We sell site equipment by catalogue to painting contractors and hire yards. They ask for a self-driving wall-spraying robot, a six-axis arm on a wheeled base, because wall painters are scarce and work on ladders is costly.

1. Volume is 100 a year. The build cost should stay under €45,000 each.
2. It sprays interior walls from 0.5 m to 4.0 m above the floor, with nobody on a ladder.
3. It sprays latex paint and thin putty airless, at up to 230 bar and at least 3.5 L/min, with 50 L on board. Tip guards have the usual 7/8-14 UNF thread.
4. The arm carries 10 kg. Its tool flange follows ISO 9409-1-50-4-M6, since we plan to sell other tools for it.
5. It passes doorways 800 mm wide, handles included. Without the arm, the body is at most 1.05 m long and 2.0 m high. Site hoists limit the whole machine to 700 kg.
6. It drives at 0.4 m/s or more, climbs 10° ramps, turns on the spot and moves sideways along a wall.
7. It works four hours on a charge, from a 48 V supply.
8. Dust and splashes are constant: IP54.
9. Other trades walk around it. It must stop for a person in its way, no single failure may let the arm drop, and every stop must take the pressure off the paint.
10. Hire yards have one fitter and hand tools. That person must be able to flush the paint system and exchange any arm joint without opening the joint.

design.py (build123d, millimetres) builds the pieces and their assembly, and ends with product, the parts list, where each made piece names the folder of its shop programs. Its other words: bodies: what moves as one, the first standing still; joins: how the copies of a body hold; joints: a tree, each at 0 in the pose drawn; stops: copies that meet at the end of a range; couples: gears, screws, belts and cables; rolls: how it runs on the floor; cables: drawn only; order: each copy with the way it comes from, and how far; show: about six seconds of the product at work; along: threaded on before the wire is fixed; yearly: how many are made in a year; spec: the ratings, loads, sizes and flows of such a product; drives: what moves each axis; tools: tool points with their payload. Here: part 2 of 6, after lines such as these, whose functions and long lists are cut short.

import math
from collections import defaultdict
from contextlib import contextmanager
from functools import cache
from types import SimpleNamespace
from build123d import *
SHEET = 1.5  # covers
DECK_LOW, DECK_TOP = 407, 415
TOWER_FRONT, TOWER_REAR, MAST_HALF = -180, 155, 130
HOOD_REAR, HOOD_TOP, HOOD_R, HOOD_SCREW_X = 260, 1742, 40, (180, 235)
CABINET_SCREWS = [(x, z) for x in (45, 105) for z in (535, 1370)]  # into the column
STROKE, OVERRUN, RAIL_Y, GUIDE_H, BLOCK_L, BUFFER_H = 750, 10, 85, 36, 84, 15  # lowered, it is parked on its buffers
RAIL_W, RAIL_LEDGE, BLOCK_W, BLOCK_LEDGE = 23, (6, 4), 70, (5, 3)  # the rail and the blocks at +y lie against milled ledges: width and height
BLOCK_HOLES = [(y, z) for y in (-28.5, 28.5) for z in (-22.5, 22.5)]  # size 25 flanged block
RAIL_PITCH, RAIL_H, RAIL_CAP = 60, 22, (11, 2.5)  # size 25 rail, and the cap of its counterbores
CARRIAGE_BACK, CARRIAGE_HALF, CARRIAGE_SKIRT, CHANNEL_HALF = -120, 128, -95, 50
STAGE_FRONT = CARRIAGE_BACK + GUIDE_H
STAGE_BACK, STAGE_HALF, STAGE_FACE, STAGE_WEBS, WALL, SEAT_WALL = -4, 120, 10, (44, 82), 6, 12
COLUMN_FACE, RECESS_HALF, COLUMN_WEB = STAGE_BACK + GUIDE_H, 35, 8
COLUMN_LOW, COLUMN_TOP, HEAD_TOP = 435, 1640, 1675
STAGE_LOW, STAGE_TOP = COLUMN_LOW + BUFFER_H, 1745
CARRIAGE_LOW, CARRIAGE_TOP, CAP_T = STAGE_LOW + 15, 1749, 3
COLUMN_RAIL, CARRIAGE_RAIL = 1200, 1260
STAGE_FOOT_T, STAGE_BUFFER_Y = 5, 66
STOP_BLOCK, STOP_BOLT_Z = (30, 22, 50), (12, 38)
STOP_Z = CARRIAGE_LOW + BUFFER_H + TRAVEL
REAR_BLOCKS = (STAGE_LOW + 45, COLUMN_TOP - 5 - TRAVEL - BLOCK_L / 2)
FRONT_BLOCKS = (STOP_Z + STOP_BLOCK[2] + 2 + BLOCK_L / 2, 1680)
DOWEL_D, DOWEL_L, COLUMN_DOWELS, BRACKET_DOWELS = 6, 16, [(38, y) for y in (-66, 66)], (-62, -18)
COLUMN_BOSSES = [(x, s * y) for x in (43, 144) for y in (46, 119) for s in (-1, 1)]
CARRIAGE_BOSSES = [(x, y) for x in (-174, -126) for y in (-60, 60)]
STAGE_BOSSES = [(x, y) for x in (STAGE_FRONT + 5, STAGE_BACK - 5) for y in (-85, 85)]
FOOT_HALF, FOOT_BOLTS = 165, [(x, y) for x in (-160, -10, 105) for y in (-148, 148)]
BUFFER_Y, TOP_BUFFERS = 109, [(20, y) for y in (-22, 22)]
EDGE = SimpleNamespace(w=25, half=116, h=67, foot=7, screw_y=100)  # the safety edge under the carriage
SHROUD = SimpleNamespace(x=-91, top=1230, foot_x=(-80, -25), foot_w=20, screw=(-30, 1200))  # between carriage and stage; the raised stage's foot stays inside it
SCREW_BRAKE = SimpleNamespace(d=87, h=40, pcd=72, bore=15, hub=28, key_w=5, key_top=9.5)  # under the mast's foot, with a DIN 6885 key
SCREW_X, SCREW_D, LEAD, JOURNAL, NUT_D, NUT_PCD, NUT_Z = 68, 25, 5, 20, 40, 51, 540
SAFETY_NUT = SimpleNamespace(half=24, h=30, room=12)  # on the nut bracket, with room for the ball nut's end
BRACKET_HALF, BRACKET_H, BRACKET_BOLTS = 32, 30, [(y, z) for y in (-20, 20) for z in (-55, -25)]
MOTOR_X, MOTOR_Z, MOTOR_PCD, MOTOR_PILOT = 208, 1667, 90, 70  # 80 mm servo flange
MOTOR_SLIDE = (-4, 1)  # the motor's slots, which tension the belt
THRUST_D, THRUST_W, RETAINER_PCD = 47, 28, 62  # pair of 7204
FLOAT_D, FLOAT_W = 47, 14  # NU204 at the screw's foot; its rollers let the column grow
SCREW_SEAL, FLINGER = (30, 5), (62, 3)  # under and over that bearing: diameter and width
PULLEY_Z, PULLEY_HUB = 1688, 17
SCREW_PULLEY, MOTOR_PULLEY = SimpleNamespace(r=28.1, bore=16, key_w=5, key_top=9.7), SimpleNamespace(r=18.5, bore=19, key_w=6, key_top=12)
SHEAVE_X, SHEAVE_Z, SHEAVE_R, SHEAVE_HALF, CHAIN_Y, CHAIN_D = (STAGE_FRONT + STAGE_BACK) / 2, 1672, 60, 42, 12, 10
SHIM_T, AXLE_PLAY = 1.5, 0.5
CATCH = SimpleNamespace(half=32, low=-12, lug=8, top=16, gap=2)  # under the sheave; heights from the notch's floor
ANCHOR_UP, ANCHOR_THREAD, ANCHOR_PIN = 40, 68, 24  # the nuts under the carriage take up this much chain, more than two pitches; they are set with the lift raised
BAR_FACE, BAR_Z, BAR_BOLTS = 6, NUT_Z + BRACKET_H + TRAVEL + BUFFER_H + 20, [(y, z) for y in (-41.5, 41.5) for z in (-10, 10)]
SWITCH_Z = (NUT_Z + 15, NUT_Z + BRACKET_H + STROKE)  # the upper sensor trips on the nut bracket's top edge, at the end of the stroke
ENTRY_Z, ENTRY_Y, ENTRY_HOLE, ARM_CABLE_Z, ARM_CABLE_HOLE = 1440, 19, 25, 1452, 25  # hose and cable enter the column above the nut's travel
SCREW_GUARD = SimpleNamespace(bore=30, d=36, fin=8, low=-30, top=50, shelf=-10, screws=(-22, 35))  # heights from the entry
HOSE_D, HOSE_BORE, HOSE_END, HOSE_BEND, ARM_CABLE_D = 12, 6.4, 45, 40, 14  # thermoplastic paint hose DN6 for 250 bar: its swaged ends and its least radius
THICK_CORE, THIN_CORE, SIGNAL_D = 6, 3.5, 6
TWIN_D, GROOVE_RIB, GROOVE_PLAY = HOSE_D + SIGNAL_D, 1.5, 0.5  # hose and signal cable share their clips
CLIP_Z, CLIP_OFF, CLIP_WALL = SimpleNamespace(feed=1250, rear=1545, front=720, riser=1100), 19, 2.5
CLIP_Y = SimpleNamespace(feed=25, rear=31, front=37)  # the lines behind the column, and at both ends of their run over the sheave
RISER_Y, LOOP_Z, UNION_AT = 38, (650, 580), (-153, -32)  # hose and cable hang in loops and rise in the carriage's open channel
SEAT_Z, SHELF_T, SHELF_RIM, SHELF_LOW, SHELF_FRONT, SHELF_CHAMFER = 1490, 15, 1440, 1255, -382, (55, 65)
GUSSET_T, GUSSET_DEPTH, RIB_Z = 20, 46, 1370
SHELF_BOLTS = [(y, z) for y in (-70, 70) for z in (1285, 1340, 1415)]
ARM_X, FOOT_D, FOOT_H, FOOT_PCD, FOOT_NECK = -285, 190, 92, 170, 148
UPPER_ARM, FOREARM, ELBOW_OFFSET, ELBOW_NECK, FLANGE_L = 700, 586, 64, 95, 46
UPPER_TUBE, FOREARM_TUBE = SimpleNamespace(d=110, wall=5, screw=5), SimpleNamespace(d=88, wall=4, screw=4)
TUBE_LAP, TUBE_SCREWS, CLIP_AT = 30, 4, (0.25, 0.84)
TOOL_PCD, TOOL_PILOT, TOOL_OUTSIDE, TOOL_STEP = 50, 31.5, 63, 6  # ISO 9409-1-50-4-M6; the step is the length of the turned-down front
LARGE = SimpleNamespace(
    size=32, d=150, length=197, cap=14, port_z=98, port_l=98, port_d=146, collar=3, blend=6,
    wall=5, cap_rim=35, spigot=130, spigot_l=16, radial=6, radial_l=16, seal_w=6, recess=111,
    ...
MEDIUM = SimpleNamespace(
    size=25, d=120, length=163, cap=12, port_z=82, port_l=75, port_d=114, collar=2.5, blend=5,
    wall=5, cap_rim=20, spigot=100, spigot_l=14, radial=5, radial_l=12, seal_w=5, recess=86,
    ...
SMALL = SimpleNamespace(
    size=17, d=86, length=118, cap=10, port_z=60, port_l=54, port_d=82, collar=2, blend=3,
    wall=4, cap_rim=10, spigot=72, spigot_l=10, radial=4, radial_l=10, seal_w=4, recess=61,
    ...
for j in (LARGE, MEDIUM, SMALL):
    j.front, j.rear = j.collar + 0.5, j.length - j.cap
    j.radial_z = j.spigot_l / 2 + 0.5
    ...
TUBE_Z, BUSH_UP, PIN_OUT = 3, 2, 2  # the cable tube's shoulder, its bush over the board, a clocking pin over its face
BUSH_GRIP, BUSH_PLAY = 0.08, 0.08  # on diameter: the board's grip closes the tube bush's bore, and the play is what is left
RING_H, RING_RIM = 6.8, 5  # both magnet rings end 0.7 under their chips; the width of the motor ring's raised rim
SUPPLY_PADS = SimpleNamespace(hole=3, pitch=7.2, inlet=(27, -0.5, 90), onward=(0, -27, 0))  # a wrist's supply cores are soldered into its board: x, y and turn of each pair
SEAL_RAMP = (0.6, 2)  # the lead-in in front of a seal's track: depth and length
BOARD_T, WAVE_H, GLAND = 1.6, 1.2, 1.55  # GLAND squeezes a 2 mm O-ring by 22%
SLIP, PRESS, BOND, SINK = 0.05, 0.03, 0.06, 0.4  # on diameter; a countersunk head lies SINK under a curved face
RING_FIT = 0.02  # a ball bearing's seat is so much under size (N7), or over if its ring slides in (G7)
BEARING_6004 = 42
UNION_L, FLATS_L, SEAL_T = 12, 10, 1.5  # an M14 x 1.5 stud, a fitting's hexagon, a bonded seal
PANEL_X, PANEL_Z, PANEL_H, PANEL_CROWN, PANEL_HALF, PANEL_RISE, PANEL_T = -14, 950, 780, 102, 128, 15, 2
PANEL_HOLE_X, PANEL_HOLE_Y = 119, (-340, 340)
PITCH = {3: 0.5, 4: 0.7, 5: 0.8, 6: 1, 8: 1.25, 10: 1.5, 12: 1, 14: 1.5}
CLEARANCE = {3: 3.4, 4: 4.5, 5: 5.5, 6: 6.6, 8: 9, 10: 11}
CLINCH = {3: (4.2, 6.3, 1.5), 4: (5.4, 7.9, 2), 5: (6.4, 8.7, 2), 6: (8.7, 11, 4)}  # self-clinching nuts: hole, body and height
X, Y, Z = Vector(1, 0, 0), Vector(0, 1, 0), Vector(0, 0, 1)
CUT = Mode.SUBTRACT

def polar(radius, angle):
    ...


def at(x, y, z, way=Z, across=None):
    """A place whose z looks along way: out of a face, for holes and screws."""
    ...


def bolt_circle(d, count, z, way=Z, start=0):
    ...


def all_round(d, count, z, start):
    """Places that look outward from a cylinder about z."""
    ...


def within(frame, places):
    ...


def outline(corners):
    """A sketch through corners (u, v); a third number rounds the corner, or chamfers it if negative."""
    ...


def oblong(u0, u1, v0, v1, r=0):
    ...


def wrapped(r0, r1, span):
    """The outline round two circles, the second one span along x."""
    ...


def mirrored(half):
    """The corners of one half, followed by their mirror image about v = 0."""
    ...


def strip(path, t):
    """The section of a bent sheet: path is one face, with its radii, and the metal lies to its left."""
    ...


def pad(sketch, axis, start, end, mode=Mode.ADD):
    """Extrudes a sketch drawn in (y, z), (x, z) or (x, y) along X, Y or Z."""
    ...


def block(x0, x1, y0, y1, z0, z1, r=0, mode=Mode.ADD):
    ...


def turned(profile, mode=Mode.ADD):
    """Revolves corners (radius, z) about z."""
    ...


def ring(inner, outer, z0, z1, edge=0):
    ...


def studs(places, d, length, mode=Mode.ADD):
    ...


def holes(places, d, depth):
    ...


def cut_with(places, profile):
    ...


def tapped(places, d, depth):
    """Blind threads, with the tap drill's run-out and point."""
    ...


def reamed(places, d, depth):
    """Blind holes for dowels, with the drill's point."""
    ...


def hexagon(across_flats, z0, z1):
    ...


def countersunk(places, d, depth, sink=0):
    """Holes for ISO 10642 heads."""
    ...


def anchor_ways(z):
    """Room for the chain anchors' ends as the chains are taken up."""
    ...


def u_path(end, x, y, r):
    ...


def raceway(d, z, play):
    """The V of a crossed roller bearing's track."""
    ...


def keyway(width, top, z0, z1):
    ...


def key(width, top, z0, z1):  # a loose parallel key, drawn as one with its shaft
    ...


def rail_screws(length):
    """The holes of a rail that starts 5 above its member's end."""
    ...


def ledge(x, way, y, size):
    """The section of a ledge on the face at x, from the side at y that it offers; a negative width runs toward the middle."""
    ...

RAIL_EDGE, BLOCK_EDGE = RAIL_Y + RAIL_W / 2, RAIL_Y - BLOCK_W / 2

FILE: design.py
COLUMN_LEDGES, CARRIAGE_LEDGES = [(COLUMN_FACE, -1, RAIL_EDGE, RAIL_LEDGE)], [(CARRIAGE_BACK, 1, RAIL_EDGE, RAIL_LEDGE)]
STAGE_LEDGES = [(x, way, s * (BLOCK_EDGE - play), (s * (play - BLOCK_LEDGE[0]), BLOCK_LEDGE[1]))  # those at -y stand off their blocks
                for x, way in ((STAGE_FRONT, -1), (STAGE_BACK, 1)) for s, play in ((1, 0), (-1, 0.5))]


def column_section():
    """The outline, the voids and the ledges of the fixed column's extrusion."""
    outer = mirrored([(TOWER_REAR - COLUMN_WEB, RECESS_HALF, 3), (COLUMN_FACE, RECESS_HALF, 1), (COLUMN_FACE, MAST_HALF, 2), (TOWER_REAR, MAST_HALF, 2)])
    x0, x1, y0, y1 = COLUMN_FACE + SEAT_WALL, TOWER_REAR - WALL, RECESS_HALF + WALL, MAST_HALF - WALL
    return outer, [[(x, s * y, -22) for x, y in ((x0, y0), (x1, y0), (x1, y1), (x0, y1))] for s in (-1, 1)], COLUMN_LEDGES


def chambers(x0, x1, spans):
    return [[(x0, a, 3), (x1, a, 3), (x1, b, 3), (x0, b, 3)] for a, b in spans]


def stage_section():
    (inner, outer), x0, x1 = STAGE_WEBS, STAGE_FRONT + STAGE_FACE, STAGE_BACK - STAGE_FACE
    side = [(STAGE_FRONT, STAGE_HALF, 1), (x0, STAGE_HALF, 1), (x0, outer + WALL, 3), (x1, outer + WALL, 3), (x1, STAGE_HALF, 1), (STAGE_BACK, STAGE_HALF, 1)]
    return mirrored(side), chambers(x0, x1, ((-outer, -inner - WALL), (-inner, inner), (inner + WALL, outer))), STAGE_LEDGES


CHANNEL_FLOOR = TOWER_FRONT + SEAT_WALL


def carriage_section():
    """Two chambers, and between them a channel for hose and cable that is open toward the stage."""
    inner, outer = CHANNEL_HALF, CARRIAGE_HALF - WALL
    side = [(TOWER_FRONT, CARRIAGE_HALF, 12), (CARRIAGE_SKIRT, CARRIAGE_HALF, 1), (CARRIAGE_SKIRT, outer, 1), (CARRIAGE_BACK, outer, 2), (CARRIAGE_BACK, inner, 3), (CHANNEL_FLOOR, inner, 3)]
    return mirrored(side), chambers(CHANNEL_FLOOR, CARRIAGE_BACK - SEAT_WALL, ((-outer, -inner - WALL), (inner + WALL, outer))), CARRIAGE_LEDGES


def extrusion(section, length):
    corners, voids, ledges = section
    pad(outline(corners), Z, 0, length)
    for void in voids:
        pad(outline(void), Z, 0, length, CUT)
    for sizes in ledges:
        pad(ledge(*sizes), Z, 0, length)


def clip_pair(x, way, y, z):
    """The screws of the cable's and the hose's clip, outboard of the lines at -y and y."""
    return [at(x, s * (y + CLIP_OFF), z, way, Y * -s) for s in (-1, 1)]


FEED_CLIPS, REAR_CLIPS = clip_pair(TOWER_REAR, X, CLIP_Y.feed, CLIP_Z.feed), clip_pair(COLUMN_FACE, -X, CLIP_Y.rear, CLIP_Z.rear)
FRONT_CLIPS = clip_pair(CARRIAGE_BACK, X, CLIP_Y.front, CLIP_Z.front)
RISER_CLIPS = [at(CHANNEL_FLOOR, s * (RISER_Y - CLIP_OFF), CLIP_Z.riser, X, Y * s) for s in (1, -1)]


def screw_guard_screws(x, z):
    return [at(x, 0, z + dz, X) for dz in SCREW_GUARD.screws]


def cabinet_screws(side, z0, out=0):
    return [at(x, side * (MAST_HALF + out), z - z0, Y * side) for x, z in CABINET_SCREWS]


def column_dowels(z, way):
    return [at(x, y, z, way) for x, y in COLUMN_DOWELS]


def stop_bolts(x, z):
    return [at(x, y, z + dz, -X) for y in (-BUFFER_Y, BUFFER_Y) for dz in STOP_BOLT_Z]


HEAD_BOLTS = [(x, y) for x, y in COLUMN_BOSSES if abs(y) > RAIL_Y]


@cache
def make_column():
    length = COLUMN_TOP - COLUMN_LOW
    with BuildPart() as column:
        extrusion(column_section(), length)
        holes([at(COLUMN_FACE, y, z, -X) for y in (-RAIL_Y, RAIL_Y) for z in rail_screws(COLUMN_RAIL)], 6, SEAT_WALL)
        tapped([at(COLUMN_FACE, y, BAR_Z + z - COLUMN_LOW, -X) for y, z in BAR_BOLTS], 6, 16)
        tapped([*(at(x, y, 0, -Z) for x, y in COLUMN_BOSSES), *(at(x, y, length) for x, y in HEAD_BOLTS)], 8, 22)
        holes([at(PANEL_X + PANEL_HOLE_X, s * MAST_HALF, PANEL_Z + z - COLUMN_LOW, Y * s) for s in (-1, 1) for z in PANEL_HOLE_Y], 5, WALL)
        tapped([*within(Pos(0, 0, -COLUMN_LOW), FEED_CLIPS + REAR_CLIPS), *cabinet_screws(-1, COLUMN_LOW), *cabinet_screws(1, COLUMN_LOW)], 5, 10)
        reamed(column_dowels(0, -Z) + column_dowels(length, Z), DOWEL_D, DOWEL_L / 2 + 2)
        holes([at(TOWER_REAR, 0, z - COLUMN_LOW, X) for z in SWITCH_Z], 12, COLUMN_WEB)
        holes([at(TOWER_REAR, y, ENTRY_Z - COLUMN_LOW, X) for y in (-ENTRY_Y, ENTRY_Y)], ENTRY_HOLE, COLUMN_WEB)
        holes(screw_guard_screws(TOWER_REAR, ENTRY_Z - COLUMN_LOW), 3.9, COLUMN_WEB)
    return column.part


@cache
def make_screw_guard():  # a sleeve round the ball screw, with a shelf on which hose and cable pass it
    g, back, half = SCREW_GUARD, TOWER_REAR - COLUMN_WEB - SCREW_X, RECESS_HALF - 1
    with BuildPart() as guard:
        ring(0, g.d, g.low, g.top)
        block(0, back, -g.fin / 2, g.fin / 2, g.low, g.top)
        block(0, back, -half, half, g.shelf - 3, g.shelf, 4)
        holes([at(0, 0, g.top)], g.bore, g.top - g.low)
        holes(screw_guard_screws(back, 0), 2.8, 14)
    return guard.part


def shroud_feet(z):
    return [at(sum(SHROUD.foot_x) / 2, s * (MAST_HALF + SHROUD.foot_w / 2), z) for s in (-1, 1)]


def shroud_screw(side, z0, out=0):
    """Through the back of a cabinet."""
    return at(SHROUD.screw[0], side * (MAST_HALF + out), SHROUD.screw[1] - z0, Y * side)


@cache
def make_mast_shroud():  # keeps overspray from the ball screw and the column's rails when the lift is up
    r, inner, toe = 2 * SHEET, MAST_HALF - SHEET, MAST_HALF + SHROUD.foot_w
    with BuildPart() as shroud:
        pad(strip(u_path(COLUMN_FACE - 0.5, SHROUD.x, -MAST_HALF, r), SHEET), Z, r, SHROUD.top - COLUMN_LOW)
        for s in (-1, 1):
            pad(strip([(s * inner, 2 * r), (s * inner, 0, r), (s * toe, 0)][::s], SHEET), X, *SHROUD.foot_x)
            holes([shroud_screw(s, COLUMN_LOW)], CLINCH[5][0], SHEET)
        holes(shroud_feet(SHEET), CLEARANCE[5], SHEET)
    return shroud.part


NOTCH_Z = SHEAVE_Z - SHEAVE_R - 15


def catch_screws(z):
    return [at(x, y, z) for x in (STAGE_FRONT + 5, STAGE_BACK - 5) for y in (-20, 20)]


@cache
def make_stage():
    length, (inner, outer) = STAGE_TOP - STAGE_LOW, STAGE_WEBS
    with BuildPart() as stage:
        extrusion(stage_section(), length)
        pad(oblong(-inner - 0.5, inner + 0.5, NOTCH_Z - STAGE_LOW, length + 20, 12), X, STAGE_FRONT, STAGE_FRONT + STAGE_FACE + 4, CUT)  # room for the sheave
        pad(oblong(-inner - 0.5, inner + 0.5, NOTCH_Z - STAGE_LOW, length + 20, 12), X, STAGE_BACK - STAGE_FACE - 4, STAGE_BACK, CUT)
        for x, way, heights in ((STAGE_FRONT, -X, FRONT_BLOCKS), (STAGE_BACK, X, REAR_BLOCKS)):
            holes([at(x, y + dy, z + dz - STAGE_LOW, way) for y in (-RAIL_Y, RAIL_Y) for z in heights for dy, dz in BLOCK_HOLES], 6, STAGE_FACE)
        holes([at(STAGE_BACK, y, NUT_Z + z - STAGE_LOW, X) for y, z in BRACKET_BOLTS], 8, STAGE_FACE)
        holes([at(SHEAVE_X, s * (outer + WALL), SHEAVE_Z - STAGE_LOW, Y * s) for s in (-1, 1)], 25, WALL)
        holes([at(SHEAVE_X, inner + WALL, SHEAVE_Z - STAGE_LOW, Y)], JOURNAL, 2 * (inner + WALL))
        tapped([at(x, y, z, way) for x, y in STAGE_BOSSES for z, way in ((0, -Z), (length, Z))], 5, 12)
        holes([at(STAGE_BACK, 0, NUT_Z + z - STAGE_LOW, X) for z in BRACKET_DOWELS], DOWEL_D, STAGE_FACE)
        holes(stop_bolts(STAGE_FRONT, STOP_Z - STAGE_LOW), 8, STAGE_FACE)
        tapped(catch_screws(NOTCH_Z - STAGE_LOW), 5, 12)
    return stage.part


@cache
def make_stage_foot():  # lands on the lower buffers
    with BuildPart() as foot:
        block(STAGE_FRONT - 3, STAGE_BACK + 3, -RAIL_Y - 10, RAIL_Y + 10, 0, STAGE_FOOT_T, 3)
        holes([at(x, y, STAGE_FOOT_T) for x, y in STAGE_BOSSES], CLEARANCE[5], STAGE_FOOT_T)
    return foot.part


@cache
def make_sheave_catch():  # cradles the sheave if its axle breaks; its lugs stand on the floor of the stage's notch
    c, out = CATCH, (STAGE_BACK - STAGE_FRONT) / 2
    inner = out - STAGE_FACE - 0.5
    side = [(-out, 0), (-inner, 0), (-inner, c.low), (inner, c.low), (inner, 0), (out, 0), (out, c.lug), (inner, c.lug), (inner, c.top), (-inner, c.top), (-inner, c.lug), (-out, c.lug)]
    with BuildPart() as catch:
        pad(outline([(SHEAVE_X + u, v) for u, v in side]), Y, -c.half, c.half)
        holes([at(SHEAVE_X, c.half, SHEAVE_Z - NOTCH_Z, Y)], 2 * (SHEAVE_R + 5 + c.gap), 2 * c.half)
        holes(catch_screws(c.lug), CLEARANCE[5], c.lug)
    return catch.part


@cache
def make_stop_block():  # meets a buffer of the carriage, in front of the guide blocks' plastic caps
    out, width, height = STOP_BLOCK
    with BuildPart() as stop:
        block(-out, 0, -width / 2, width / 2, 0, height)
        countersunk([at(-out, 0, z, -X) for z in STOP_BOLT_Z], 8, out)
    return stop.part


@cache
def make_carriage():
    length = CARRIAGE_TOP - CARRIAGE_LOW
    with BuildPart() as carriage:
        extrusion(carriage_section(), length)
        holes([at(CARRIAGE_BACK, y, z, X) for y in (-RAIL_Y, RAIL_Y) for z in rail_screws(CARRIAGE_RAIL)], 6, SEAT_WALL)
        holes([at(TOWER_FRONT, y, z - CARRIAGE_LOW, -X) for y, z in SHELF_BOLTS], 10, SEAT_WALL)
        tapped(within(Pos(0, 0, -CARRIAGE_LOW), FRONT_CLIPS + RISER_CLIPS), 5, 7)
        holes([at(TOWER_FRONT, 0, ARM_CABLE_Z - CARRIAGE_LOW, -X)], ARM_CABLE_HOLE, SEAT_WALL)
        tapped([at(x, y, 0, -Z) for x, y in CARRIAGE_BOSSES], 6, 17)
        tapped([at(x, y, length) for x, y in CARRIAGE_BOSSES], 5, 12)
    return carriage.part


def rail_profile(play):
    w = RAIL_W / 2 + play
    return mirrored([(0, w), (11, w), (13, w - 2), (15, w - 2), (17, w), (RAIL_H + play, w, -2)])


@cache
def make_rail(length):
    r = RAIL_CAP[0] / 2
    with BuildPart() as rail:
        pad(outline(rail_profile(0)), Z, 0, length)
        cut_with([at(RAIL_H, 0, RAIL_PITCH * (k + 0.5), X) for k in range(length // RAIL_PITCH)], [(0, 0), (r, 0), (r, -9), (3.5, -9), (3.5, -RAIL_H), (0, -RAIL_H)])
    return rail.part


@cache
def make_guide_block():
    with BuildPart() as guide:
        pad(outline(mirrored([(5.5, 23), (GUIDE_H - 1, 23)])), Z, -BLOCK_L / 2, BLOCK_L / 2)  # return caps and wipers
        pad(outline(mirrored([(22, BLOCK_W / 2), (GUIDE_H, BLOCK_W / 2, -1)])), Z, -29, 29)
        pad(outline(rail_profile(0.03)), Z, -BLOCK_L / 2, BLOCK_L / 2, CUT)
        holes([at(GUIDE_H, y, z, X) for y, z in BLOCK_HOLES], CLEARANCE[6], GUIDE_H - 22)
    return guide.part


STAGE_BUFFERS, CARRIAGE_BUFFERS = [(SHEAVE_X, y) for y in (-STAGE_BUFFER_Y, STAGE_BUFFER_Y)], [(-138, y) for y in (-RAIL_Y, RAIL_Y)]
BRAKE_SCREWS = within(Pos(SCREW_X, 0), bolt_circle(SCREW_BRAKE.pcd, 3, 0, -Z))
FRONT_STRAND, REAR_STRAND = SHEAVE_X - SHEAVE_R, SHEAVE_X + SHEAVE_R


def mast_foot_outline():
    x, y = TOWER_FRONT + EDGE.w + 2, EDGE.half + 6  # room for the safety edge
    return outline(mirrored([(x, y, 4), (TOWER_FRONT, y, 4), (TOWER_FRONT, FOOT_HALF, 10), (TOWER_REAR, FOOT_HALF, 10)]))


@cache
def make_mast_foot():
    t, seat, seal = COLUMN_LOW - DECK_TOP, (FLOAT_D - RING_FIT) / 2, SCREW_SEAL[0] / 2
    with BuildPart() as foot:
        pad(mast_foot_outline(), Z, 0, t)
        holes([at(x, y, t) for x, y in FOOT_BOLTS], CLEARANCE[8], t)
        cut_with([at(x, y, 0, -Z) for x, y in COLUMN_BOSSES], [(0, 0), (7.5, 0), (7.5, -9), (4.5, -9), (4.5, -t), (0, -t)])
        holes([at(x, y, t) for x, y in STAGE_BUFFERS + CARRIAGE_BUFFERS], 6, t)
        reamed(column_dowels(t, Z), DOWEL_D + SLIP, DOWEL_L / 2 + 2)
        holes(anchor_ways(t), 13, t)
        tapped(BRAKE_SCREWS, 4, 12)
        cut_with([at(SCREW_X, 0, t)], [(0, 0), (seat + 0.5, 0), (seat, -0.5), (seat, -FLOAT_W), (20, -FLOAT_W), (20, SCREW_SEAL[1] - t), (0, SCREW_SEAL[1] - t)])
        cut_with([at(SCREW_X, 0, 0, -Z)], [(0, 0), (seal + 0.5, 0), (seal, -0.5), (seal, -t), (0, -t)])
        tapped(shroud_feet(t), 5, 10)
    return foot.part


def head_plate_outline():
    half = MAST_HALF - SHEET
    return outline(mirrored([(28, 48, 11), (4, 48, 3), (4, half, 3), (HOOD_REAR - 4, half, 3)]))


def hood_screws(z0, inset=0):
    return [at(x, s * (MAST_HALF - inset), (COLUMN_TOP + HEAD_TOP) / 2 - z0, Y * s) for s in (-1, 1) for x in HOOD_SCREW_X]


def motor_pocket():
    return oblong(MOTOR_X - 42 + MOTOR_SLIDE[0], MOTOR_X + 42 + MOTOR_SLIDE[1], -42, 42, 9)


def motor_slot(place, d):
    x, y, _ = place.position
    return oblong(MOTOR_X + x - d / 2 + MOTOR_SLIDE[0], MOTOR_X + x + d / 2 + MOTOR_SLIDE[1], y - d / 2, y + d / 2, d / 2)


MOTOR_SCREWS = bolt_circle(MOTOR_PCD, 4, 0, Z, 45)


@cache
def make_head_plate():
    t = HEAD_TOP - COLUMN_TOP
    with BuildPart() as plate:
        pad(head_plate_outline(), Z, 0, t)
        pad(motor_pocket(), Z, 0, MOTOR_Z - COLUMN_TOP, CUT)
        pad(motor_slot(Location(), MOTOR_PILOT + 0.2), Z, 0, t, CUT)
        for place in MOTOR_SCREWS:
            pad(motor_slot(place, CLEARANCE[6]), Z, 0, t, CUT)
        cut_with([at(SCREW_X, 0, t)], [(0, 0), (THRUST_D / 2 + 0.5, 0), (THRUST_D / 2, -0.5), (THRUST_D / 2, -THRUST_W), (20, -THRUST_W), (20, -t), (0, -t)])
        tapped(within(Pos(SCREW_X, 0), bolt_circle(RETAINER_PCD, 4, t, Z, 45)), 5, 12)
        holes([at(x, y, t) for x, y in HEAD_BOLTS], CLEARANCE[8], t)
        holes(column_dowels(t, Z), DOWEL_D + SLIP, t)
        tapped(hood_screws(COLUMN_TOP, SHEET), 5, 12)
    return plate.part


@cache
def make_retainer():
    with BuildPart() as retainer:
        ring(40, 78, 0, 4)
        holes(bolt_circle(RETAINER_PCD, 4, 4, Z, 45), CLEARANCE[5], 4)
    return retainer.part


NUT_SCREWS = [at(*polar(NUT_PCD / 2, a), 0) for a in (-45, 45, 135, 225)]


def nut_bracket_outline():
    face = STAGE_BACK - SCREW_X
    return outline([(face, -70), (face + 20, -70, 2), (face + 20, 0, 11), (36, 0, 2), (36, BRACKET_H, 2), (face, BRACKET_H)])


@cache
def make_nut_bracket():
    with BuildPart() as bracket:
        pad(nut_bracket_outline(), Y, -BRACKET_HALF, BRACKET_HALF)
        holes([at(0, 0, BRACKET_H)], NUT_D + SLIP, BRACKET_H)
        holes(within(Pos(0, 0, BRACKET_H), NUT_SCREWS), 6, BRACKET_H)
        holes([at(STAGE_BACK - SCREW_X, y, z, -X) for y, z in BRACKET_BOLTS], CLEARANCE[8], 20)
        holes([at(STAGE_BACK - SCREW_X, 0, z, -X) for z in BRACKET_DOWELS], DOWEL_D + SLIP, 20)
    return bracket.part


@cache
def make_safety_nut():  # without its thread, which runs free in the screw's groove until the balls fail; it is bolted at the quarter turn that centres it best
    n = SAFETY_NUT
    with BuildPart() as nut:
        block(-n.half, n.half, -n.half, n.half, 0, n.h, 2)
        holes([at(0, 0, n.room)], NUT_D + 1, n.room)
        holes([at(0, 0, n.h)], SCREW_D + 0.4, n.h)
        holes(within(Pos(0, 0, n.h), NUT_SCREWS), CLEARANCE[6], n.h)
    return nut.part


@cache
def make_ball_nut():
    with BuildPart() as nut:
        turned([(SCREW_D / 2 + 0.05, -10), (31, -10), (31, 0), (NUT_D / 2, 0), (NUT_D / 2, 41, -1), (SCREW_D / 2 + 0.05, 41)])
        holes(NUT_SCREWS, CLEARANCE[6], 10)
    return nut.part


@cache
def make_ball_screw():
    r, low, seat, drive = JOURNAL / 2, DECK_TOP - 1, HEAD_TOP - THRUST_W, SCREW_PULLEY.bore / 2 - 0.01
    stub, tip = SCREW_BRAKE.bore / 2 - 0.01, DECK_TOP - 2 - SCREW_BRAKE.hub
    with BuildPart() as screw:
        turned([(0, tip), (stub, tip, -0.5), (stub, low), (r - SEAL_RAMP[0], low), (r, low + SEAL_RAMP[1]), (r, COLUMN_LOW), (SCREW_D / 2, COLUMN_LOW), (SCREW_D / 2, seat), (r, seat), (r, PULLEY_Z),
                (drive, PULLEY_Z), (drive, PULLEY_Z + 30, -0.5), (0, PULLEY_Z + 30)])
        key(SCREW_PULLEY.key_w, SCREW_PULLEY.key_top, PULLEY_Z + 2, PULLEY_Z + 28)
        key(SCREW_BRAKE.key_w, SCREW_BRAKE.key_top, tip + 2, tip + SCREW_BRAKE.hub - 2)
    return screw.part


@cache
def make_screw_brake():
    b = SCREW_BRAKE
    with BuildPart() as brake:
        turned([(0, -b.h), (b.d / 2, -b.h, -1), (b.d / 2, 0), (13, 0), (13, -3.9), (30.5, -3.9), (30.5, -8.1), (13, -8.1), (13, -b.hub - 4), (0, -b.hub - 4)])
        holes(within(Pos(-SCREW_X, 0, -b.h), BRAKE_SCREWS), CLEARANCE[4], b.h)
    return brake.part


@cache
def make_screw_brake_disc():
    b = SCREW_BRAKE
    with BuildPart() as disc:
        turned([(b.bore / 2, -2, -0.5), (12.5, -2), (12.5, -4), (30, -4), (30, -8), (12.5, -8), (12.5, -2 - b.hub), (b.bore / 2, -2 - b.hub)])
        keyway(b.key_w, b.key_top, -2 - b.hub, -2)
    return disc.part

@cache
def make_lift_motor():
    with BuildPart() as motor:
        block(-40, 40, -40, 40, -150, 0, 8)
        ring(0, 74, -178, -150, 3)  # brake and encoder
        ring(0, MOTOR_PILOT, 0, 3)
        holes(MOTOR_SCREWS, 6, 12)
        holes([at(0, 0, 3)], 20.1, 60)
    return motor.part


@cache
def make_lift_rotor():
    seat, r = PULLEY_Z - MOTOR_Z, MOTOR_PULLEY.bore / 2 - 0.01
    with BuildPart() as rotor:
        turned([(0, -56.9), (10, -56.9), (10, seat), (r, seat), (r, seat + 30, -0.5), (0, seat + 30)])
        key(MOTOR_PULLEY.key_w, MOTOR_PULLEY.key_top, seat + 2, seat + 28)
    return rotor.part


def make_pulley(size):  # without its teeth
    r = size.r
    with BuildPart() as pulley:
        turned([(size.bore / 2, 0), (r + 3, 0), (r + 3, 1.5), (r, 1.5), (r, 18.5), (r + 3, 18.5), (r + 3, 20), (PULLEY_HUB, 20), (PULLEY_HUB, 30, -0.5), (size.bore / 2, 30)])
        keyway(size.key_w, size.key_top, 0, 30)
        holes([at(PULLEY_HUB, 0, 25, X)], 4, PULLEY_HUB - size.key_top)
    return pulley.part


@cache
def make_belt():  # without its teeth
    inside, outside = (wrapped(SCREW_PULLEY.r + t, MOTOR_PULLEY.r + t, MOTOR_X - SCREW_X) for t in (0, 2))
    with BuildPart() as belt:
        pad(outside, Z, 0, 15)
        pad(inside, Z, 0, 15, CUT)
    return belt.part


INNER_GROOVE, OUTER_GROOVE = HOSE_D + GROOVE_PLAY, 2 * THIN_CORE + GROOVE_PLAY
INNER_LANE = CHAIN_Y + (CHAIN_D + INNER_GROOVE) / 2 + GROOVE_RIB
OUTER_LANE = INNER_LANE + (INNER_GROOVE + OUTER_GROOVE) / 2 + GROOVE_RIB
# Grooves: place, width, and the diameter of what runs there. All have the chains' pitch radius, so nothing slips
GROOVES = [(-OUTER_LANE, OUTER_GROOVE, THIN_CORE), (-INNER_LANE, INNER_GROOVE, THICK_CORE), (-CHAIN_Y, CHAIN_D, CHAIN_D),
           (CHAIN_Y, CHAIN_D, CHAIN_D), (INNER_LANE, INNER_GROOVE, HOSE_D), (OUTER_LANE, OUTER_GROOVE, SIGNAL_D)]


def sheave_blank():
    h, r, seat = SHEAVE_HALF, SHEAVE_R + 5, (BEARING_6004 - RING_FIT) / 2
    return [(seat, -h, -0.5), (r, -h, -0.5), (r, h, -0.5), (seat, h, -0.5), (seat, h - 12), (18, h - 12), (18, 12 - h), (seat, 12 - h)]


@cache
def make_sheave():
    with BuildPart() as sheave:
        turned(sheave_blank())
        for z, width, d in GROOVES:
            revolve(Plane.XZ * oblong(SHEAVE_R - d / 2, SHEAVE_R + 10, z - width / 2, z + width / 2), Axis.Z, mode=CUT)
    return sheave.part


@cache
def make_sheave_spacer():  # between the inner rings, as long as the sheave between its shoulders
    return make_ring(JOURNAL + 1, 26, 2 * (SHEAVE_HALF - 12))


AXLE_HALF = STAGE_WEBS[0] + WALL
AXLE_END = AXLE_HALF + AXLE_PLAY  # the screw bottoms on the axle and leaves the webs alone


def sheave_axle_blank():
    r = JOURNAL / 2 - 0.015
    return [(0, -AXLE_HALF - 6), (12, -AXLE_HALF - 6, -0.5), (12, -AXLE_HALF), (r, -AXLE_HALF), (r, AXLE_END, -1), (0, AXLE_END)]


@cache
def make_sheave_axle():
    with BuildPart() as axle:
        turned(sheave_axle_blank())
        tapped([at(0, 0, AXLE_END)], 8, 18)
    return axle.part


def chain_bar_outline():
    return oblong(BAR_FACE, COLUMN_FACE, -48, 48, 1)


@cache
def make_chain_bar():
    with BuildPart() as bar:
        pad(chain_bar_outline(), Z, -20, 20)
        holes([at(BAR_FACE, y, z, -X) for y, z in BAR_BOLTS], CLEARANCE[6], COLUMN_FACE - BAR_FACE)
        holes([at(REAR_STRAND, y, 20) for y in (-CHAIN_Y, CHAIN_Y)], 10, 40)
        tapped([at(x, y, -20, -Z) for x, y in TOP_BUFFERS], 6, 12)
    return bar.part


@cache
def make_chain_anchor():
    with BuildPart() as anchor:
        turned([(0, -ANCHOR_THREAD), (5, -ANCHOR_THREAD, -0.6), (5, 0), (8, 0), (8, 32, -2), (0, 32)])
        block(-9, 9, -3, 3, 14, 32, mode=CUT)
        studs([at(0, -7, ANCHOR_PIN, Y)], 4.5, 14)
    return anchor.part


EDGE_LEAD = (TOWER_FRONT + EDGE.w + 12, 0)


def edge_screws(z):
    return [at(TOWER_FRONT + EDGE.w / 2, y, z, -Z) for y in (-EDGE.screw_y, EDGE.screw_y)]


@cache
def make_carriage_foot():
    t = CARRIAGE_LOW - STAGE_LOW
    with BuildPart() as foot:
        block(TOWER_FRONT, SHROUD.x - 3, -CARRIAGE_HALF, CARRIAGE_HALF, 0, t, 12)
        holes([at(x, y, t) for x, y in CARRIAGE_BOSSES], CLEARANCE[6], t)
        holes([at(FRONT_STRAND, y, t) for y in (-CHAIN_Y, CHAIN_Y)], CLEARANCE[10], t)
        holes([at(FRONT_STRAND, y, t) for y in (-BUFFER_Y, BUFFER_Y)], 6, t)
        holes(edge_screws(0), 4, t)
        holes([at(*EDGE_LEAD, t)], 7, t)
    return foot.part


@cache
def make_safety_edge():  # gives 40 mm; from 200 mm/s the carriage takes 8 to switch it, 12 in the 60 ms of relay, drive and brakes, and 2 to stop
    x0, x1 = TOWER_FRONT, TOWER_FRONT + EDGE.w
    with BuildPart() as edge:
        pad(outline([(x0, -EDGE.foot), (x0, -EDGE.h, 8), (x1, -EDGE.h, 8), (x1, -EDGE.foot)]), Y, -EDGE.half, EDGE.half)
        studs(edge_screws(0), 12, EDGE.foot)
        holes(edge_screws(-EDGE.h), 8.5, EDGE.h - EDGE.foot - 2)
        holes(edge_screws(-EDGE.h), CLEARANCE[4], EDGE.h)
    return edge.part


@cache
def make_carriage_cap():
    with BuildPart() as cap:
        pad(outline(mirrored([(TOWER_FRONT, CARRIAGE_HALF, 12), (STAGE_FRONT - 3, CARRIAGE_HALF, 2)])), Z, 0, CAP_T)
        holes([at(x, y, CAP_T) for x, y in CARRIAGE_BOSSES], CLEARANCE[5], CAP_T)
        holes([at(*UNION_AT, CAP_T)], 14.3, CAP_T)
    return cap.part


@cache
def make_hose_union():  # parts the mast's hose from the arm's
    with BuildPart() as union:
        ring(0, 14, -2 * UNION_L, 7 + UNION_L, 0.8)
        hexagon(19, 0, 7)
        holes([at(0, 0, 7 + UNION_L)], HOSE_BORE, 7 + 3 * UNION_L)
    return union.part


@cache
def make_stage_cap():
    with BuildPart() as cap:
        block(STAGE_FRONT - 1, COLUMN_FACE - 2, -CARRIAGE_HALF, CARRIAGE_HALF, 0, CAP_T, 2)
        holes([at(x, y, CAP_T) for x, y in STAGE_BOSSES], CLEARANCE[5], CAP_T)
    return cap.part


@cache
def make_end_switch():  # set 2 mm off the nut bracket by its thread
    with BuildPart() as switch:
        turned([(0, -49), (6, -49, -0.5), (6, 10), (5, 10), (5, 12), (0, 12)])
    return switch.part


# ---------------------------------------------------------------- arm shelf
FOOT_SCREWS = bolt_circle(FOOT_PCD, 4, 0, Z, 45)
FOOT_DOWELS = bolt_circle(FOOT_PCD - 10, 2, 0, Z, 90)
SHELF_UNDER, SHELF_KNEE = SEAT_Z - SHELF_T, SHELF_FRONT + SHELF_CHAMFER[0]
BETWEEN_GUSSETS = CARRIAGE_HALF - GUSSET_T


@cache
def make_shelf_plate():
    with BuildPart() as plate:
        pad(outline(mirrored([(TOWER_FRONT, CARRIAGE_HALF), (SHELF_KNEE, CARRIAGE_HALF), (SHELF_FRONT, CARRIAGE_HALF - SHELF_CHAMFER[1], 8)])), Z, 0, SHELF_T)
        holes([at(ARM_X, 0, SHELF_T)], 60, SHELF_T)  # arm cable
        holes(within(Pos(ARM_X, 0, SHELF_T), FOOT_SCREWS), 8, SHELF_T)
        holes(within(Pos(ARM_X, 0, SHELF_T), FOOT_DOWELS), 8, SHELF_T)
    return plate.part


@cache
def make_shelf_apron():
    y = CARRIAGE_HALF - SHELF_CHAMFER[1]
    slope = Vector(*SHELF_CHAMFER).normalized() * 3  # stops short of the gussets
    end = (SHELF_KNEE - slope.X, CARRIAGE_HALF - slope.Y)
    with BuildPart() as apron:
        pad(strip([end, (SHELF_FRONT, y, 8), (SHELF_FRONT, -y, 8), (end[0], -end[1])], 3), Z, 0, SHELF_UNDER - SHELF_RIM)
    return apron.part


@cache
def make_gusset():
    x, top, rim = TOWER_FRONT - GUSSET_DEPTH, SHELF_UNDER - SHELF_LOW, SHELF_RIM - SHELF_LOW
    with BuildPart() as gusset:
        pad(outline([(TOWER_FRONT, 0), (TOWER_FRONT, top), (SHELF_KNEE + 1, top), (SHELF_KNEE + 1, rim), (x, rim, 25), (x, 0, 40)]), Y, -GUSSET_T / 2, GUSSET_T / 2)
    return gusset.part


@cache
def make_shelf_back():
    face = TOWER_FRONT - SHELF_T
    with BuildPart() as back:
        block(face, TOWER_FRONT, -BETWEEN_GUSSETS, BETWEEN_GUSSETS, 0, SHELF_UNDER - SHELF_LOW)
        countersunk([at(face, y, z - SHELF_LOW, -X) for y, z in SHELF_BOLTS], 10, SHELF_T)
        holes([at(face, 0, ARM_CABLE_Z - SHELF_LOW, -X)], 20, SHELF_T)  # arm cable
    return back.part


@cache
def make_shelf_rib():
    with BuildPart() as rib:
        block(TOWER_FRONT - GUSSET_DEPTH + 6, TOWER_FRONT - SHELF_T, -BETWEEN_GUSSETS, BETWEEN_GUSSETS, 0, 10)
    return rib.part


# ---------------------------------------------------------------- arm joints
def port(j):
    """The frame of what plugs into a housing's side port: z points out of it."""
    return at(j.port_l, 0, j.port_z, X, Z)


def port_screws(j, d):
    """The radial screws of a socket whose mouth is z = 0."""
    return all_round(d, 6, -j.radial_z, 30)


def pin_place(j):
    """The pin in a socket's face, which lets a flange or adapter in one way only. A joint's zero is stored in its board, set from these holes."""
    return at(-(j.spigot + j.port_d + 1) / 4, 0, 0)


def socket(j, frame, d):
    r, depth = j.spigot / 2, j.spigot_l + 0.5
    cut_with([frame], [(0, 0), (r + 0.5, 0), (r, -0.5), (r, -depth), (0, -depth)])
    countersunk(within(frame, port_screws(j, d)), j.radial, (d - j.spigot) / 2 + 1, SINK)
    reamed([frame * pin_place(j)], j.pin[0], j.pin[1] - PIN_OUT + 1)


def housing_skin(j):
    with BuildPart() as skin:
        ring(0, j.d, j.front, j.rear)
        studs([at(0, 0, j.port_z, X, Z)], j.port_d, j.port_l)
        fillet(skin.edges().filter_by(GeomType.BSPLINE), j.blend)
    return skin.part


def housing_core(j, stock=0, beyond=0):
    """The cored room of a housing; stock is left on its gear seat, and it runs beyond the three mouths."""
    room, land, lip = j.d / 2 - j.wall, j.can_d / 2 + 2, j.cap_pcd / 2 - 3.5
    slope_end, seat = j.land_end + room - land, j.gear_d / 2 - stock
    with BuildPart() as core:
        studs([at(0, 0, j.port_z, X, Z)], j.spigot - 4, j.port_l + beyond)
        turned([(0, 0), (j.d / 2, 0), (j.d / 2, slope_end + 1), (0, slope_end + 1)], CUT)
        turned([(0, j.front - beyond), (seat, j.front - beyond), (seat, j.land_z - stock), (land, j.land_z - stock), (land, j.land_end), (room, slope_end),
                (room, j.rear - 6 - room + lip), (lip, j.rear - 6), (lip, j.rear + beyond), (0, j.rear + beyond)])
        block(1 - room, 0, -j.notch / 2, j.notch / 2, j.land_z - stock, slope_end, 3)  # the motor's lead passes the land here
    return core.part


def gear_screws(j, z):
    return bolt_circle(j.outer_pcd, j.bolts, z, -Z, 180 / j.bolts)


def output_screws(j, z):
    return bolt_circle(j.inner_pcd, j.bolts, z, -Z)


def cap_screws(j, z):
    return bolt_circle(j.cap_pcd, 3, z, Z, 60)


def can_screws(j, z):
    return bolt_circle(j.can_pcd, 4, z, Z, 45)


def make_housing(j):
    skin, core = housing_skin(j), housing_core(j)
    with BuildPart() as housing:
        add(skin)
        add(core, mode=CUT)
        turned([(0, j.front), (j.gear_d / 2 + 0.5, j.front), (j.gear_d / 2 - 0.5, j.front + 1), (0, j.front + 1)], CUT)  # lead-in
        socket(j, port(j), j.port_d)
        tapped(gear_screws(j, j.land_z), j.bolt, j.bearing_z + 0.5 + j.outer_l - j.land_z + 2 * PITCH[j.bolt])
        holes(cap_screws(j, j.rear), 3, 12)
    return housing.part


def make_joint_cap(j):
    r, h, groove = j.d / 2, j.cap, (j.d - 7) / 2
    with BuildPart() as cap:
        turned([(0, h), (r, h, j.wall / 2 + 0.5), (r, 0), (groove + 2.6, 0), (groove + 2.6, GLAND), (groove, GLAND), (groove, 0),
                (r - j.cap_rim, 0), (r - j.cap_rim, h - 2.5), (0, h - 2.5)])  # the wide rim keeps the O-ring squeezed between the screws
        countersunk(cap_screws(j, h), 3, h)
    return cap.part


def spigot_screws(j):
    holes(port_screws(j, j.spigot), j.radial, (j.spigot - j.recess) / 2 + 1)


def make_output_flange(j):  # hard anodised for the lip seal that runs on it
    end = j.spline_z + 2
    r, seat, bore, recess = (j.spigot - SLIP) / 2, (j.spline_d + SLIP) / 2, (j.tube[0] + BOND) / 2, j.recess / 2
    with BuildPart() as flange:
        turned([(j.tube_bore / 2, 2, -0.3), (recess, 2), (recess, -j.spigot_l), (r, -j.spigot_l, -0.5), (r, 0), (j.port_d / 2, 0), (j.port_d / 2, j.collar),
                (j.spigot / 2, j.collar), (j.spigot / 2, end - SEAL_RAMP[1]), (j.spigot / 2 - SEAL_RAMP[0], end), (seat, end, -0.3), (seat, j.spline_z),
                (bore, j.spline_z, -0.5), (bore, TUBE_Z), (j.tube_bore / 2, TUBE_Z)])
        holes([pin_place(j) * Rot(180, 0, 0)], j.pin[0] + SLIP, j.collar)
        holes(output_screws(j, 2), CLEARANCE[j.bolt], j.spline_z - 2)
        spigot_screws(j)
    return flange.part


def lead_exit(j):
    return at(-j.can_d / 2, 0, j.lead_z, -X)


def make_motor_can(j):
    *_, d, w = j.bearing
    race, lip, seat, shoulder, flange = (d - RING_FIT) / 2, d / 2 - 2, (j.stator_d + BOND) / 2, j.stator_d / 2 - 2, (j.gear_d - SLIP) / 2
    with BuildPart() as can:
        turned([(lip, j.can_z), (flange, j.can_z), (flange, j.land_z, -0.3), (j.can_d / 2, j.land_z), (j.can_d / 2, j.can_end, -0.3), (seat, j.can_end, -0.3), (seat, j.stator_z),
                (shoulder, j.stator_z), (shoulder, j.front_seat + w), (race, j.front_seat + w, -0.3), (race, j.front_seat), (lip, j.front_seat)])
        holes(gear_screws(j, j.can_z), CLEARANCE[j.bolt], j.land_z - j.can_z)
        tapped(can_screws(j, j.can_end), 3, 9)
        holes([lead_exit(j)], j.lead_hole, (j.can_d - j.stator_d) / 2 + 1)
    return can.part


def make_rear_shield(j):
    *_, d, w = j.bearing
    race, floor = (d + RING_FIT) / 2, j.rear_seat + w + WAVE_H
    with BuildPart() as shield:
        turned([(race, j.rear_seat, -0.3), (j.stator_d / 2, j.rear_seat, -0.3), (j.stator_d / 2, j.can_end), (j.can_d / 2, j.can_end), (j.can_d / 2, j.brake_z, -0.3),
                (d / 2 - 2, j.brake_z), (d / 2 - 2, floor), (race, floor)])
        holes(can_screws(j, j.brake_z), CLEARANCE[3], j.brake_z - j.can_end)
    return shield.part


def make_wave_washer(j):  # preloads the rotor's bearings; a flat ring of its fitted height
    return make_ring(j.bearing[2] - 5, j.bearing[2] - 0.4, WAVE_H)


def make_rotor_shaft(j):
    _, bore, _, w = j.bearing
    r, step, hub, inner = bore / 2, (bore - 1 + PRESS) / 2, bore / 2 + 1.5, j.shaft_bore / 2
    start, end, stop = j.spline_z + 2 + j.tube_seal, j.ring_z + 3, j.stator_z + 3
    with BuildPart() as shaft:
        turned([(inner, start), (step, start, -0.3), (step, j.bearing_z + 6), (r + 0.005, j.bearing_z + 7.5), (r + 0.005, j.front_seat + w), (hub, j.front_seat + w), (hub, stop - 2), (hub + 1.5, stop - 2), (hub + 1.5, stop),
                (hub, stop), (hub, j.rear_seat, -0.3), (r + 0.005, j.rear_seat), (r + 0.005, j.brake_z + 0.5), (step, j.brake_z + 2), (step, j.ring_z), (r - 1, j.ring_z), (r - 1, end, -0.3), (inner, end)])
    return shaft.part


def tube_end(j):
    return j.board_z + BOARD_T + BUSH_UP


def make_cable_tube(j):  # hardened and ground: the tube seal runs on it at the motor's speed
    r, bore, tip = j.tube[0] / 2, j.tube_bore / 2, tube_end(j) + SEAL_RAMP[1]
    with BuildPart() as tube:
        turned([(bore, TUBE_Z), (r, TUBE_Z), (r, tube_end(j)), (r - SEAL_RAMP[0], tip), (bore, tip)])
    return tube.part


def make_tube_bush(j):  # carries the cable tube's far end, and so centres the output's magnet ring under its chip
    bore, seat, top = (j.tube[0] + BUSH_GRIP + BUSH_PLAY) / 2, (j.board_bore + BUSH_GRIP) / 2, j.board_z + BOARD_T
    with BuildPart() as bush:
        turned([(bore, j.board_z - 1, -0.3), (seat, j.board_z - 1, -0.3), (seat, top), (seat + 0.7, top), (seat + 0.7, tube_end(j)), (bore, tube_end(j))])
    return bush.part


PLUG_IN = 6


def make_joint_plug(j):  # a keyed socket in the cable tube's mouth, with the plug of the next lead in it
    r, body = (j.tube_bore - BOND) / 2, j.tube_bore / 2 + 2.5
    with BuildPart() as plug:
        turned([(0, 2 - j.plug_l), (body, 2 - j.plug_l, -1), (body, 2), (r, 2), (r, 2 + PLUG_IN, -0.5), (0, 2 + PLUG_IN)])
    return plug.part


LINK_PLUG = SimpleNamespace(d=20, x=-31, z=(24, 48))  # in the elbow's adapter


@cache
def make_link_plug():  # a keyed pair on a stick-on saddle
    p = LINK_PLUG
    with BuildPart() as plug:
        block(-MEDIUM.recess, p.x, -7, 7, *p.z)
        Cylinder((MEDIUM.recess - BOND) / 2, 200, mode=Mode.INTERSECT)
        studs([at(p.x, 0, p.z[0])], p.d, p.z[1] - p.z[0])
    return plug.part


def make_stator(j):
    r, air, z0, z1 = j.stator_d / 2, j.air_d / 2, j.stator_z, j.stator_z + j.stator_l
    with BuildPart() as stator:
        turned([(r, z0), (r, z1 - 3), (r - 2, z1 - 3), (r - 2, z1, 1.5), (air + 1, z1, 1.5), (air + 1, z1 - 3), (air, z1 - 3), (air, z0 + 3), (air + 1, z0 + 3), (air + 1, z0)])
    return stator.part


def make_rotor(j):
    with BuildPart() as rotor:
        ring(j.bearing[1] + 3 + BOND, j.air_d - 1, j.stator_z + 3, j.stator_z + j.stator_l - 3)
    return rotor.part


def make_wave_generator(j):
    r, bore, z = j.pitch_d / 2 - 1, (j.bearing[1] - 1) / 2, j.spline_z + 1.5
    with BuildPart() as cam:
        turned([(bore, z), (r, z, -0.3), (r, j.bearing_z, -0.3), (bore + 4, j.bearing_z), (bore + 4, j.bearing_z + 6), (bore, j.bearing_z + 6, -0.3)])
    return cam.part


def make_flexspline(j):
    out, inner, rim = j.pitch_d / 2 - 0.1, j.pitch_d / 2 - 0.9, j.outer_pcd / 2 - 4
    with BuildPart() as hat:
        turned([(inner, j.spline_z + 1), (out, j.spline_z + 1), (out, j.can_z - 1.4), (rim, j.can_z - 1.4), (rim, j.brim_z), (j.gear_d / 2 - 0.1, j.brim_z), (j.gear_d / 2 - 0.1, j.can_z),
                (rim, j.can_z), (rim, j.can_z - 0.6), (inner, j.can_z - 0.6)])
        holes(gear_screws(j, j.brim_z), CLEARANCE[j.bolt], j.can_z - j.brim_z)
    return hat.part


def make_circular_spline(j):
    with BuildPart() as spline:
        ring(j.pitch_d, j.spline_d, j.spline_z, j.bearing_z, 0.3)
        holes(output_screws(j, j.spline_z), CLEARANCE[j.bolt], j.bearing_z - j.spline_z)
    return spline.part


def make_output_bearing(j, outer):
    r, z0, z1 = j.spline_d / 2 + 1, j.bearing_z, j.brim_z
    with BuildPart() as bearing:
        if outer:
            turned([(r + 0.05, z0 + 0.5), *raceway(2 * r, (z0 + z1) / 2, 0.05), (r + 0.05, z1), ((j.gear_d - SLIP) / 2, z1, -0.3), ((j.gear_d - SLIP) / 2, z0 + 0.5)])
            holes(gear_screws(j, z0), CLEARANCE[j.bolt], z1 - z0)
        else:
            turned([(r, z0), *raceway(2 * r, (z0 + z1) / 2, 0), (r, z1 - 1), (j.pitch_d / 2 + 1.5, z1 - 1), (j.pitch_d / 2 + 1.5, z0)])
            holes(output_screws(j, z0), j.bolt, z1 - z0)
    return bearing.part


def seal_ring(bore, d, back, front):
    """A shaft seal that is open toward front."""
    r, lip, s = d / 2, bore / 2, math.copysign(1, front - back)
    with BuildPart() as seal:
        turned([(r, back), (r, front), (r - 1.2, front), (r - 1.2, back + 1.2 * s), (lip + 1.6, back + 1.2 * s), (lip + 1, front - 0.5 * s), (lip - 0.1, front - 1.2 * s), (lip + 0.8, back)])
    return seal.part


def make_lip_seal(j):
    return seal_ring(j.spigot, j.gear_d, j.front + 1, j.front + 1 + j.seal_w)


def make_tube_seal(j):  # in the wave generator; keeps the gear's grease from the encoders and the brake
    return seal_ring(j.tube[0], j.bearing[1] - 1, j.spline_z + 1.8 + j.tube_seal, j.spline_z + 1.8)


def make_brake(j):
    hub, r, z = j.bearing[1] / 2 + 3, j.brake_d / 2, j.brake_z
    with BuildPart() as brake:
        turned([(hub, z), (j.can_d / 2, z), (j.can_d / 2, z + 3), (r, z + 3), (r, z + j.brake_l, -1), (hub, z + j.brake_l), (hub, z + 5.1), (r - 3, z + 5.1), (r - 3, z + 2.9), (hub, z + 2.9)])
        holes(can_screws(j, z + 3), CLEARANCE[3], 3)
    return brake.part


def make_brake_disc(j):
    bore, hub, r, z = (j.bearing[1] - 1) / 2, j.bearing[1] / 2 + 2.5, j.brake_d / 2 - 3.5, j.brake_z
    with BuildPart() as disc:
        turned([(bore, z + 2, -0.2), (hub, z + 2), (hub, z + 3), (r, z + 3), (r, z + 5), (hub, z + 5), (hub, z + j.brake_l), (bore, z + j.brake_l)])
    return disc.part


def make_motor_encoder(j):  # the pole track lies in the rim's outer part; the steel inside it screens each chip from the other's ring
    seat, z = j.bearing[1] / 2 - 1 + BOND / 2, j.ring_z
    r = seat + 9
    with BuildPart() as magnet:
        turned([(seat, z), (r, z), (r, z + RING_H), (r - RING_RIM, z + RING_H), (r - RING_RIM, z + 3), (seat, z + 3)])
    return magnet.part


def make_output_encoder(j):
    with BuildPart() as magnet:
        ring(j.tube[0] + BOND, j.bearing[1], j.ring_z + 3.5, j.ring_z + RING_H)
    return magnet.part


def standoff_stud(j):
    return j.brake_z + 3 - j.can_end + 7


def make_standoff(j):
    with BuildPart() as standoff:
        with BuildSketch():
            RegularPolygon(2.5, 6, major_radius=False)
        extrude(amount=j.standoff)
        ring(0, 3, -standoff_stud(j), 0)
        holes([at(0, 0, j.standoff)], 3, 7)
    return standoff.part


def lead_holes(j):
    """Where the stator's three leads are soldered."""
    return [(j.lead_x, k * j.row) for k in (1.5, 0.5, -0.5)]


def supply_holes():
    return [place for x, y, turn in (SUPPLY_PADS.inlet, SUPPLY_PADS.onward) for place in within(Pos(x, y), bolt_circle(SUPPLY_PADS.pitch, 2, BOARD_T, Z, turn))]


def make_driver_board(j):
    with BuildPart() as board:
        ring(j.board_bore, j.board_d, 0, BOARD_T)
        holes(can_screws(j, BOARD_T), 3.2, BOARD_T)
        holes([at(x, y, BOARD_T) for x, y in lead_holes(j)], j.lead_pad, BOARD_T)
        if j is SMALL:
            holes(supply_holes(), SUPPLY_PADS.hole, BOARD_T)
    return board.part


# ---------------------------------------------------------------- arm links
FOOT_SEAT, FOOT_SEATS = 12, [Rot(0, 0, turn) * Pos(FOOT_PCD / 2, 0) for turn in range(45, 360, 90)]


def foot_seat():
    return outline([(-9, -9, 8.9), (36, -9, 8.9), (36, 9, 8.9), (-9, 9, 8.9)])


@cache
def make_arm_foot():
    j = LARGE
    with BuildPart() as foot:
        turned([(j.spigot / 2 - 3, 0, -1), (FOOT_D / 2, 0, -0.5), (FOOT_D / 2, 8), (FOOT_NECK / 2, FOOT_H - 18), (FOOT_NECK / 2, FOOT_H), (j.spigot / 2 - 3, FOOT_H)])
        socket(j, Pos(0, 0, FOOT_H), FOOT_NECK)
        for place in FOOT_SEATS:
            pad(place * foot_seat(), Z, FOOT_SEAT, FOOT_H, CUT)
        holes(within(Pos(0, 0, FOOT_SEAT), FOOT_SCREWS), CLEARANCE[8], FOOT_SEAT)
        reamed([place * Rot(180, 0, 0) for place in FOOT_DOWELS], 8 + SLIP, 12)
    return foot.part


def tube_screws(tube, z, d):
    return all_round(d, TUBE_SCREWS, z, 45)


# Adapters between a housing's port and a tube: joint, tube, straight collar, length up to the tube
ADAPTERS = {"Shoulder adapter": (LARGE, UPPER_TUBE, 12, 30), "Elbow adapter": (MEDIUM, UPPER_TUBE, 5, 20), "Wrist adapter": (SMALL, FOREARM_TUBE, 2, 14)}


def tube_bore(tube):
    return tube.d - 2 * tube.wall


@cache
def make_adapter(name):
    j, tube, collar, length = ADAPTERS[name]
    r, plug, recess = (j.spigot - SLIP) / 2, tube_bore(tube) / 2 - 0.15, j.recess / 2
    inner = plug - 7
    bore = [(inner, length + TUBE_LAP), (inner, length - 4), (recess, collar - 6), (recess, -j.spigot_l)] if abs(inner - recess) > 0.5 else [(recess, length + TUBE_LAP), (recess, -j.spigot_l)]
    with BuildPart() as adapter:
        turned([(r, -j.spigot_l, -0.5), (r, 0), (j.port_d / 2, 0), (j.port_d / 2, collar), (tube.d / 2, length), (plug, length), (plug, length + TUBE_LAP, -1), *bore])
        spigot_screws(j)
        reamed([pin_place(j) * Rot(180, 0, 0)], j.pin[0] + SLIP, PIN_OUT + 1.5)
        holes(tube_screws(tube, length + TUBE_LAP / 2, 2 * plug), tube.screw, 8)
    return adapter.part


UPPER_START = LARGE.port_l + ADAPTERS["Shoulder adapter"][3]
UPPER_TUBE.length = UPPER_ARM - UPPER_START - MEDIUM.port_l - ADAPTERS["Elbow adapter"][3]
FOREARM_TUBE.length = FOREARM - ELBOW_NECK - SMALL.port_l - ADAPTERS["Wrist adapter"][3]
UPPER_TUBE.clip_turn, FOREARM_TUBE.clip_turn = 135, -160  # the hose runs on the far side
SPARE_TURN = 0  # two plugged clip threads on the near side


def clip_seats(tube, turn, out=0):
    return [all_round(tube.d + 2 * out, 1, tube.length * share, turn)[0] for share in CLIP_AT]


def make_arm_tube(tube):
    with BuildPart() as link:
        ring(tube_bore(tube), tube.d, 0, tube.length)
        countersunk([p for z in (TUBE_LAP / 2, tube.length - TUBE_LAP / 2) for p in tube_screws(tube, z, tube.d)], tube.screw, tube.wall + 1, SINK)
        holes(clip_seats(tube, tube.clip_turn) + (clip_seats(tube, SPARE_TURN) if tube is UPPER_TUBE else []), 5, tube.wall + 1)
    return link.part


NECK = at(ELBOW_NECK, 0, -ELBOW_OFFSET, X, Z)  # the forearm tube's frame on the elbow
ELBOW_DOME, ELBOW_WALL, ELBOW_BORE = 47, 6, 68
ELBOW_TAPER = 16  # the neck has the dome's wall, and narrows to the plug's bore over this length


def elbow_skin(stock=0):
    r, end = MEDIUM.port_d / 2, -ELBOW_OFFSET - ELBOW_DOME
    with BuildPart() as skin:
        turned([(0, 0), (r, 0), (r, -16), (r - 6, end, ELBOW_DOME + 5), (0, end)])
        studs([at(0, 0, -ELBOW_OFFSET, X, Z)], FOREARM_TUBE.d, ELBOW_NECK + stock)
        studs([NECK], tube_bore(FOREARM_TUBE) - 0.3 + 2 * stock, TUBE_LAP)
    return skin.part


def elbow_core(beyond=0):
    r, end = MEDIUM.spigot / 2 - 2, ELBOW_WALL - ELBOW_OFFSET - ELBOW_DOME
    room, bore, mouth = FOREARM_TUBE.d / 2 - ELBOW_WALL, ELBOW_BORE / 2, TUBE_LAP + beyond
    neck = outline([(0, -ELBOW_NECK), (room, -ELBOW_NECK), (room, -ELBOW_TAPER), (bore, 0), (bore, mouth), (0, mouth)])
    with BuildPart() as core:
        turned([(0, beyond), (r, beyond), (r, -20), (r - 2, end, ELBOW_DOME + 5 - ELBOW_WALL), (0, end)])
        revolve(NECK * (Plane.XZ * neck), Axis(NECK))
    return core.part


@cache
def make_elbow():
    skin, core = elbow_skin(), elbow_core()
    with BuildPart() as elbow:
        add(skin)
        add(core, mode=CUT)
        socket(MEDIUM, Location(), MEDIUM.port_d)
        holes(within(NECK, tube_screws(FOREARM_TUBE, TUBE_LAP / 2, tube_bore(FOREARM_TUBE))), FOREARM_TUBE.screw, 8)
    return elbow.part


@cache
def make_clip(d):  # without the rubber cushion that grips the line
    r = d / 2 + CLIP_WALL
    with BuildPart() as clip:
        pad(outline([(-7, 0), (CLIP_OFF + r, 0, r - 0.5), (CLIP_OFF + r, 2 * r, r - 0.5), (CLIP_OFF - r, 2 * r, r - 0.5), (CLIP_OFF - r, 2), (-7, 2)]), Y, -7, 7)
        holes([at(CLIP_OFF, 7, r, Y)], d + 1, 14)
        holes([at(0, 0, 2)], CLEARANCE[5], 2)
    return clip.part


TOOL_SCREWS, TOOL_DOWEL = bolt_circle(TOOL_PCD, 4, 0, Z, 45), at(TOOL_PCD / 2, 0, 0)


@cache
def make_tool_flange():
    j, r = SMALL, TOOL_PILOT / 2
    with BuildPart() as flange:
        turned([(j.spigot / 2 - 3, 0), (j.port_d / 2, 0), (j.port_d / 2, TOOL_STEP - FLANGE_L, -3), (TOOL_OUTSIDE / 2, TOOL_STEP - FLANGE_L), (TOOL_OUTSIDE / 2, -FLANGE_L, -0.5), (r, -FLANGE_L, -0.5), (r, 6 - FLANGE_L), (r - 3, 6 - FLANGE_L), (r - 3, 12 - FLANGE_L), (j.spigot / 2 - 3, 12 - FLANGE_L)])
        socket(j, Location(), j.port_d)
        holes(within(at(0, 0, -FLANGE_L, -Z, X), [*TOOL_SCREWS, TOOL_DOWEL]), 6, 12)
    return flange.part
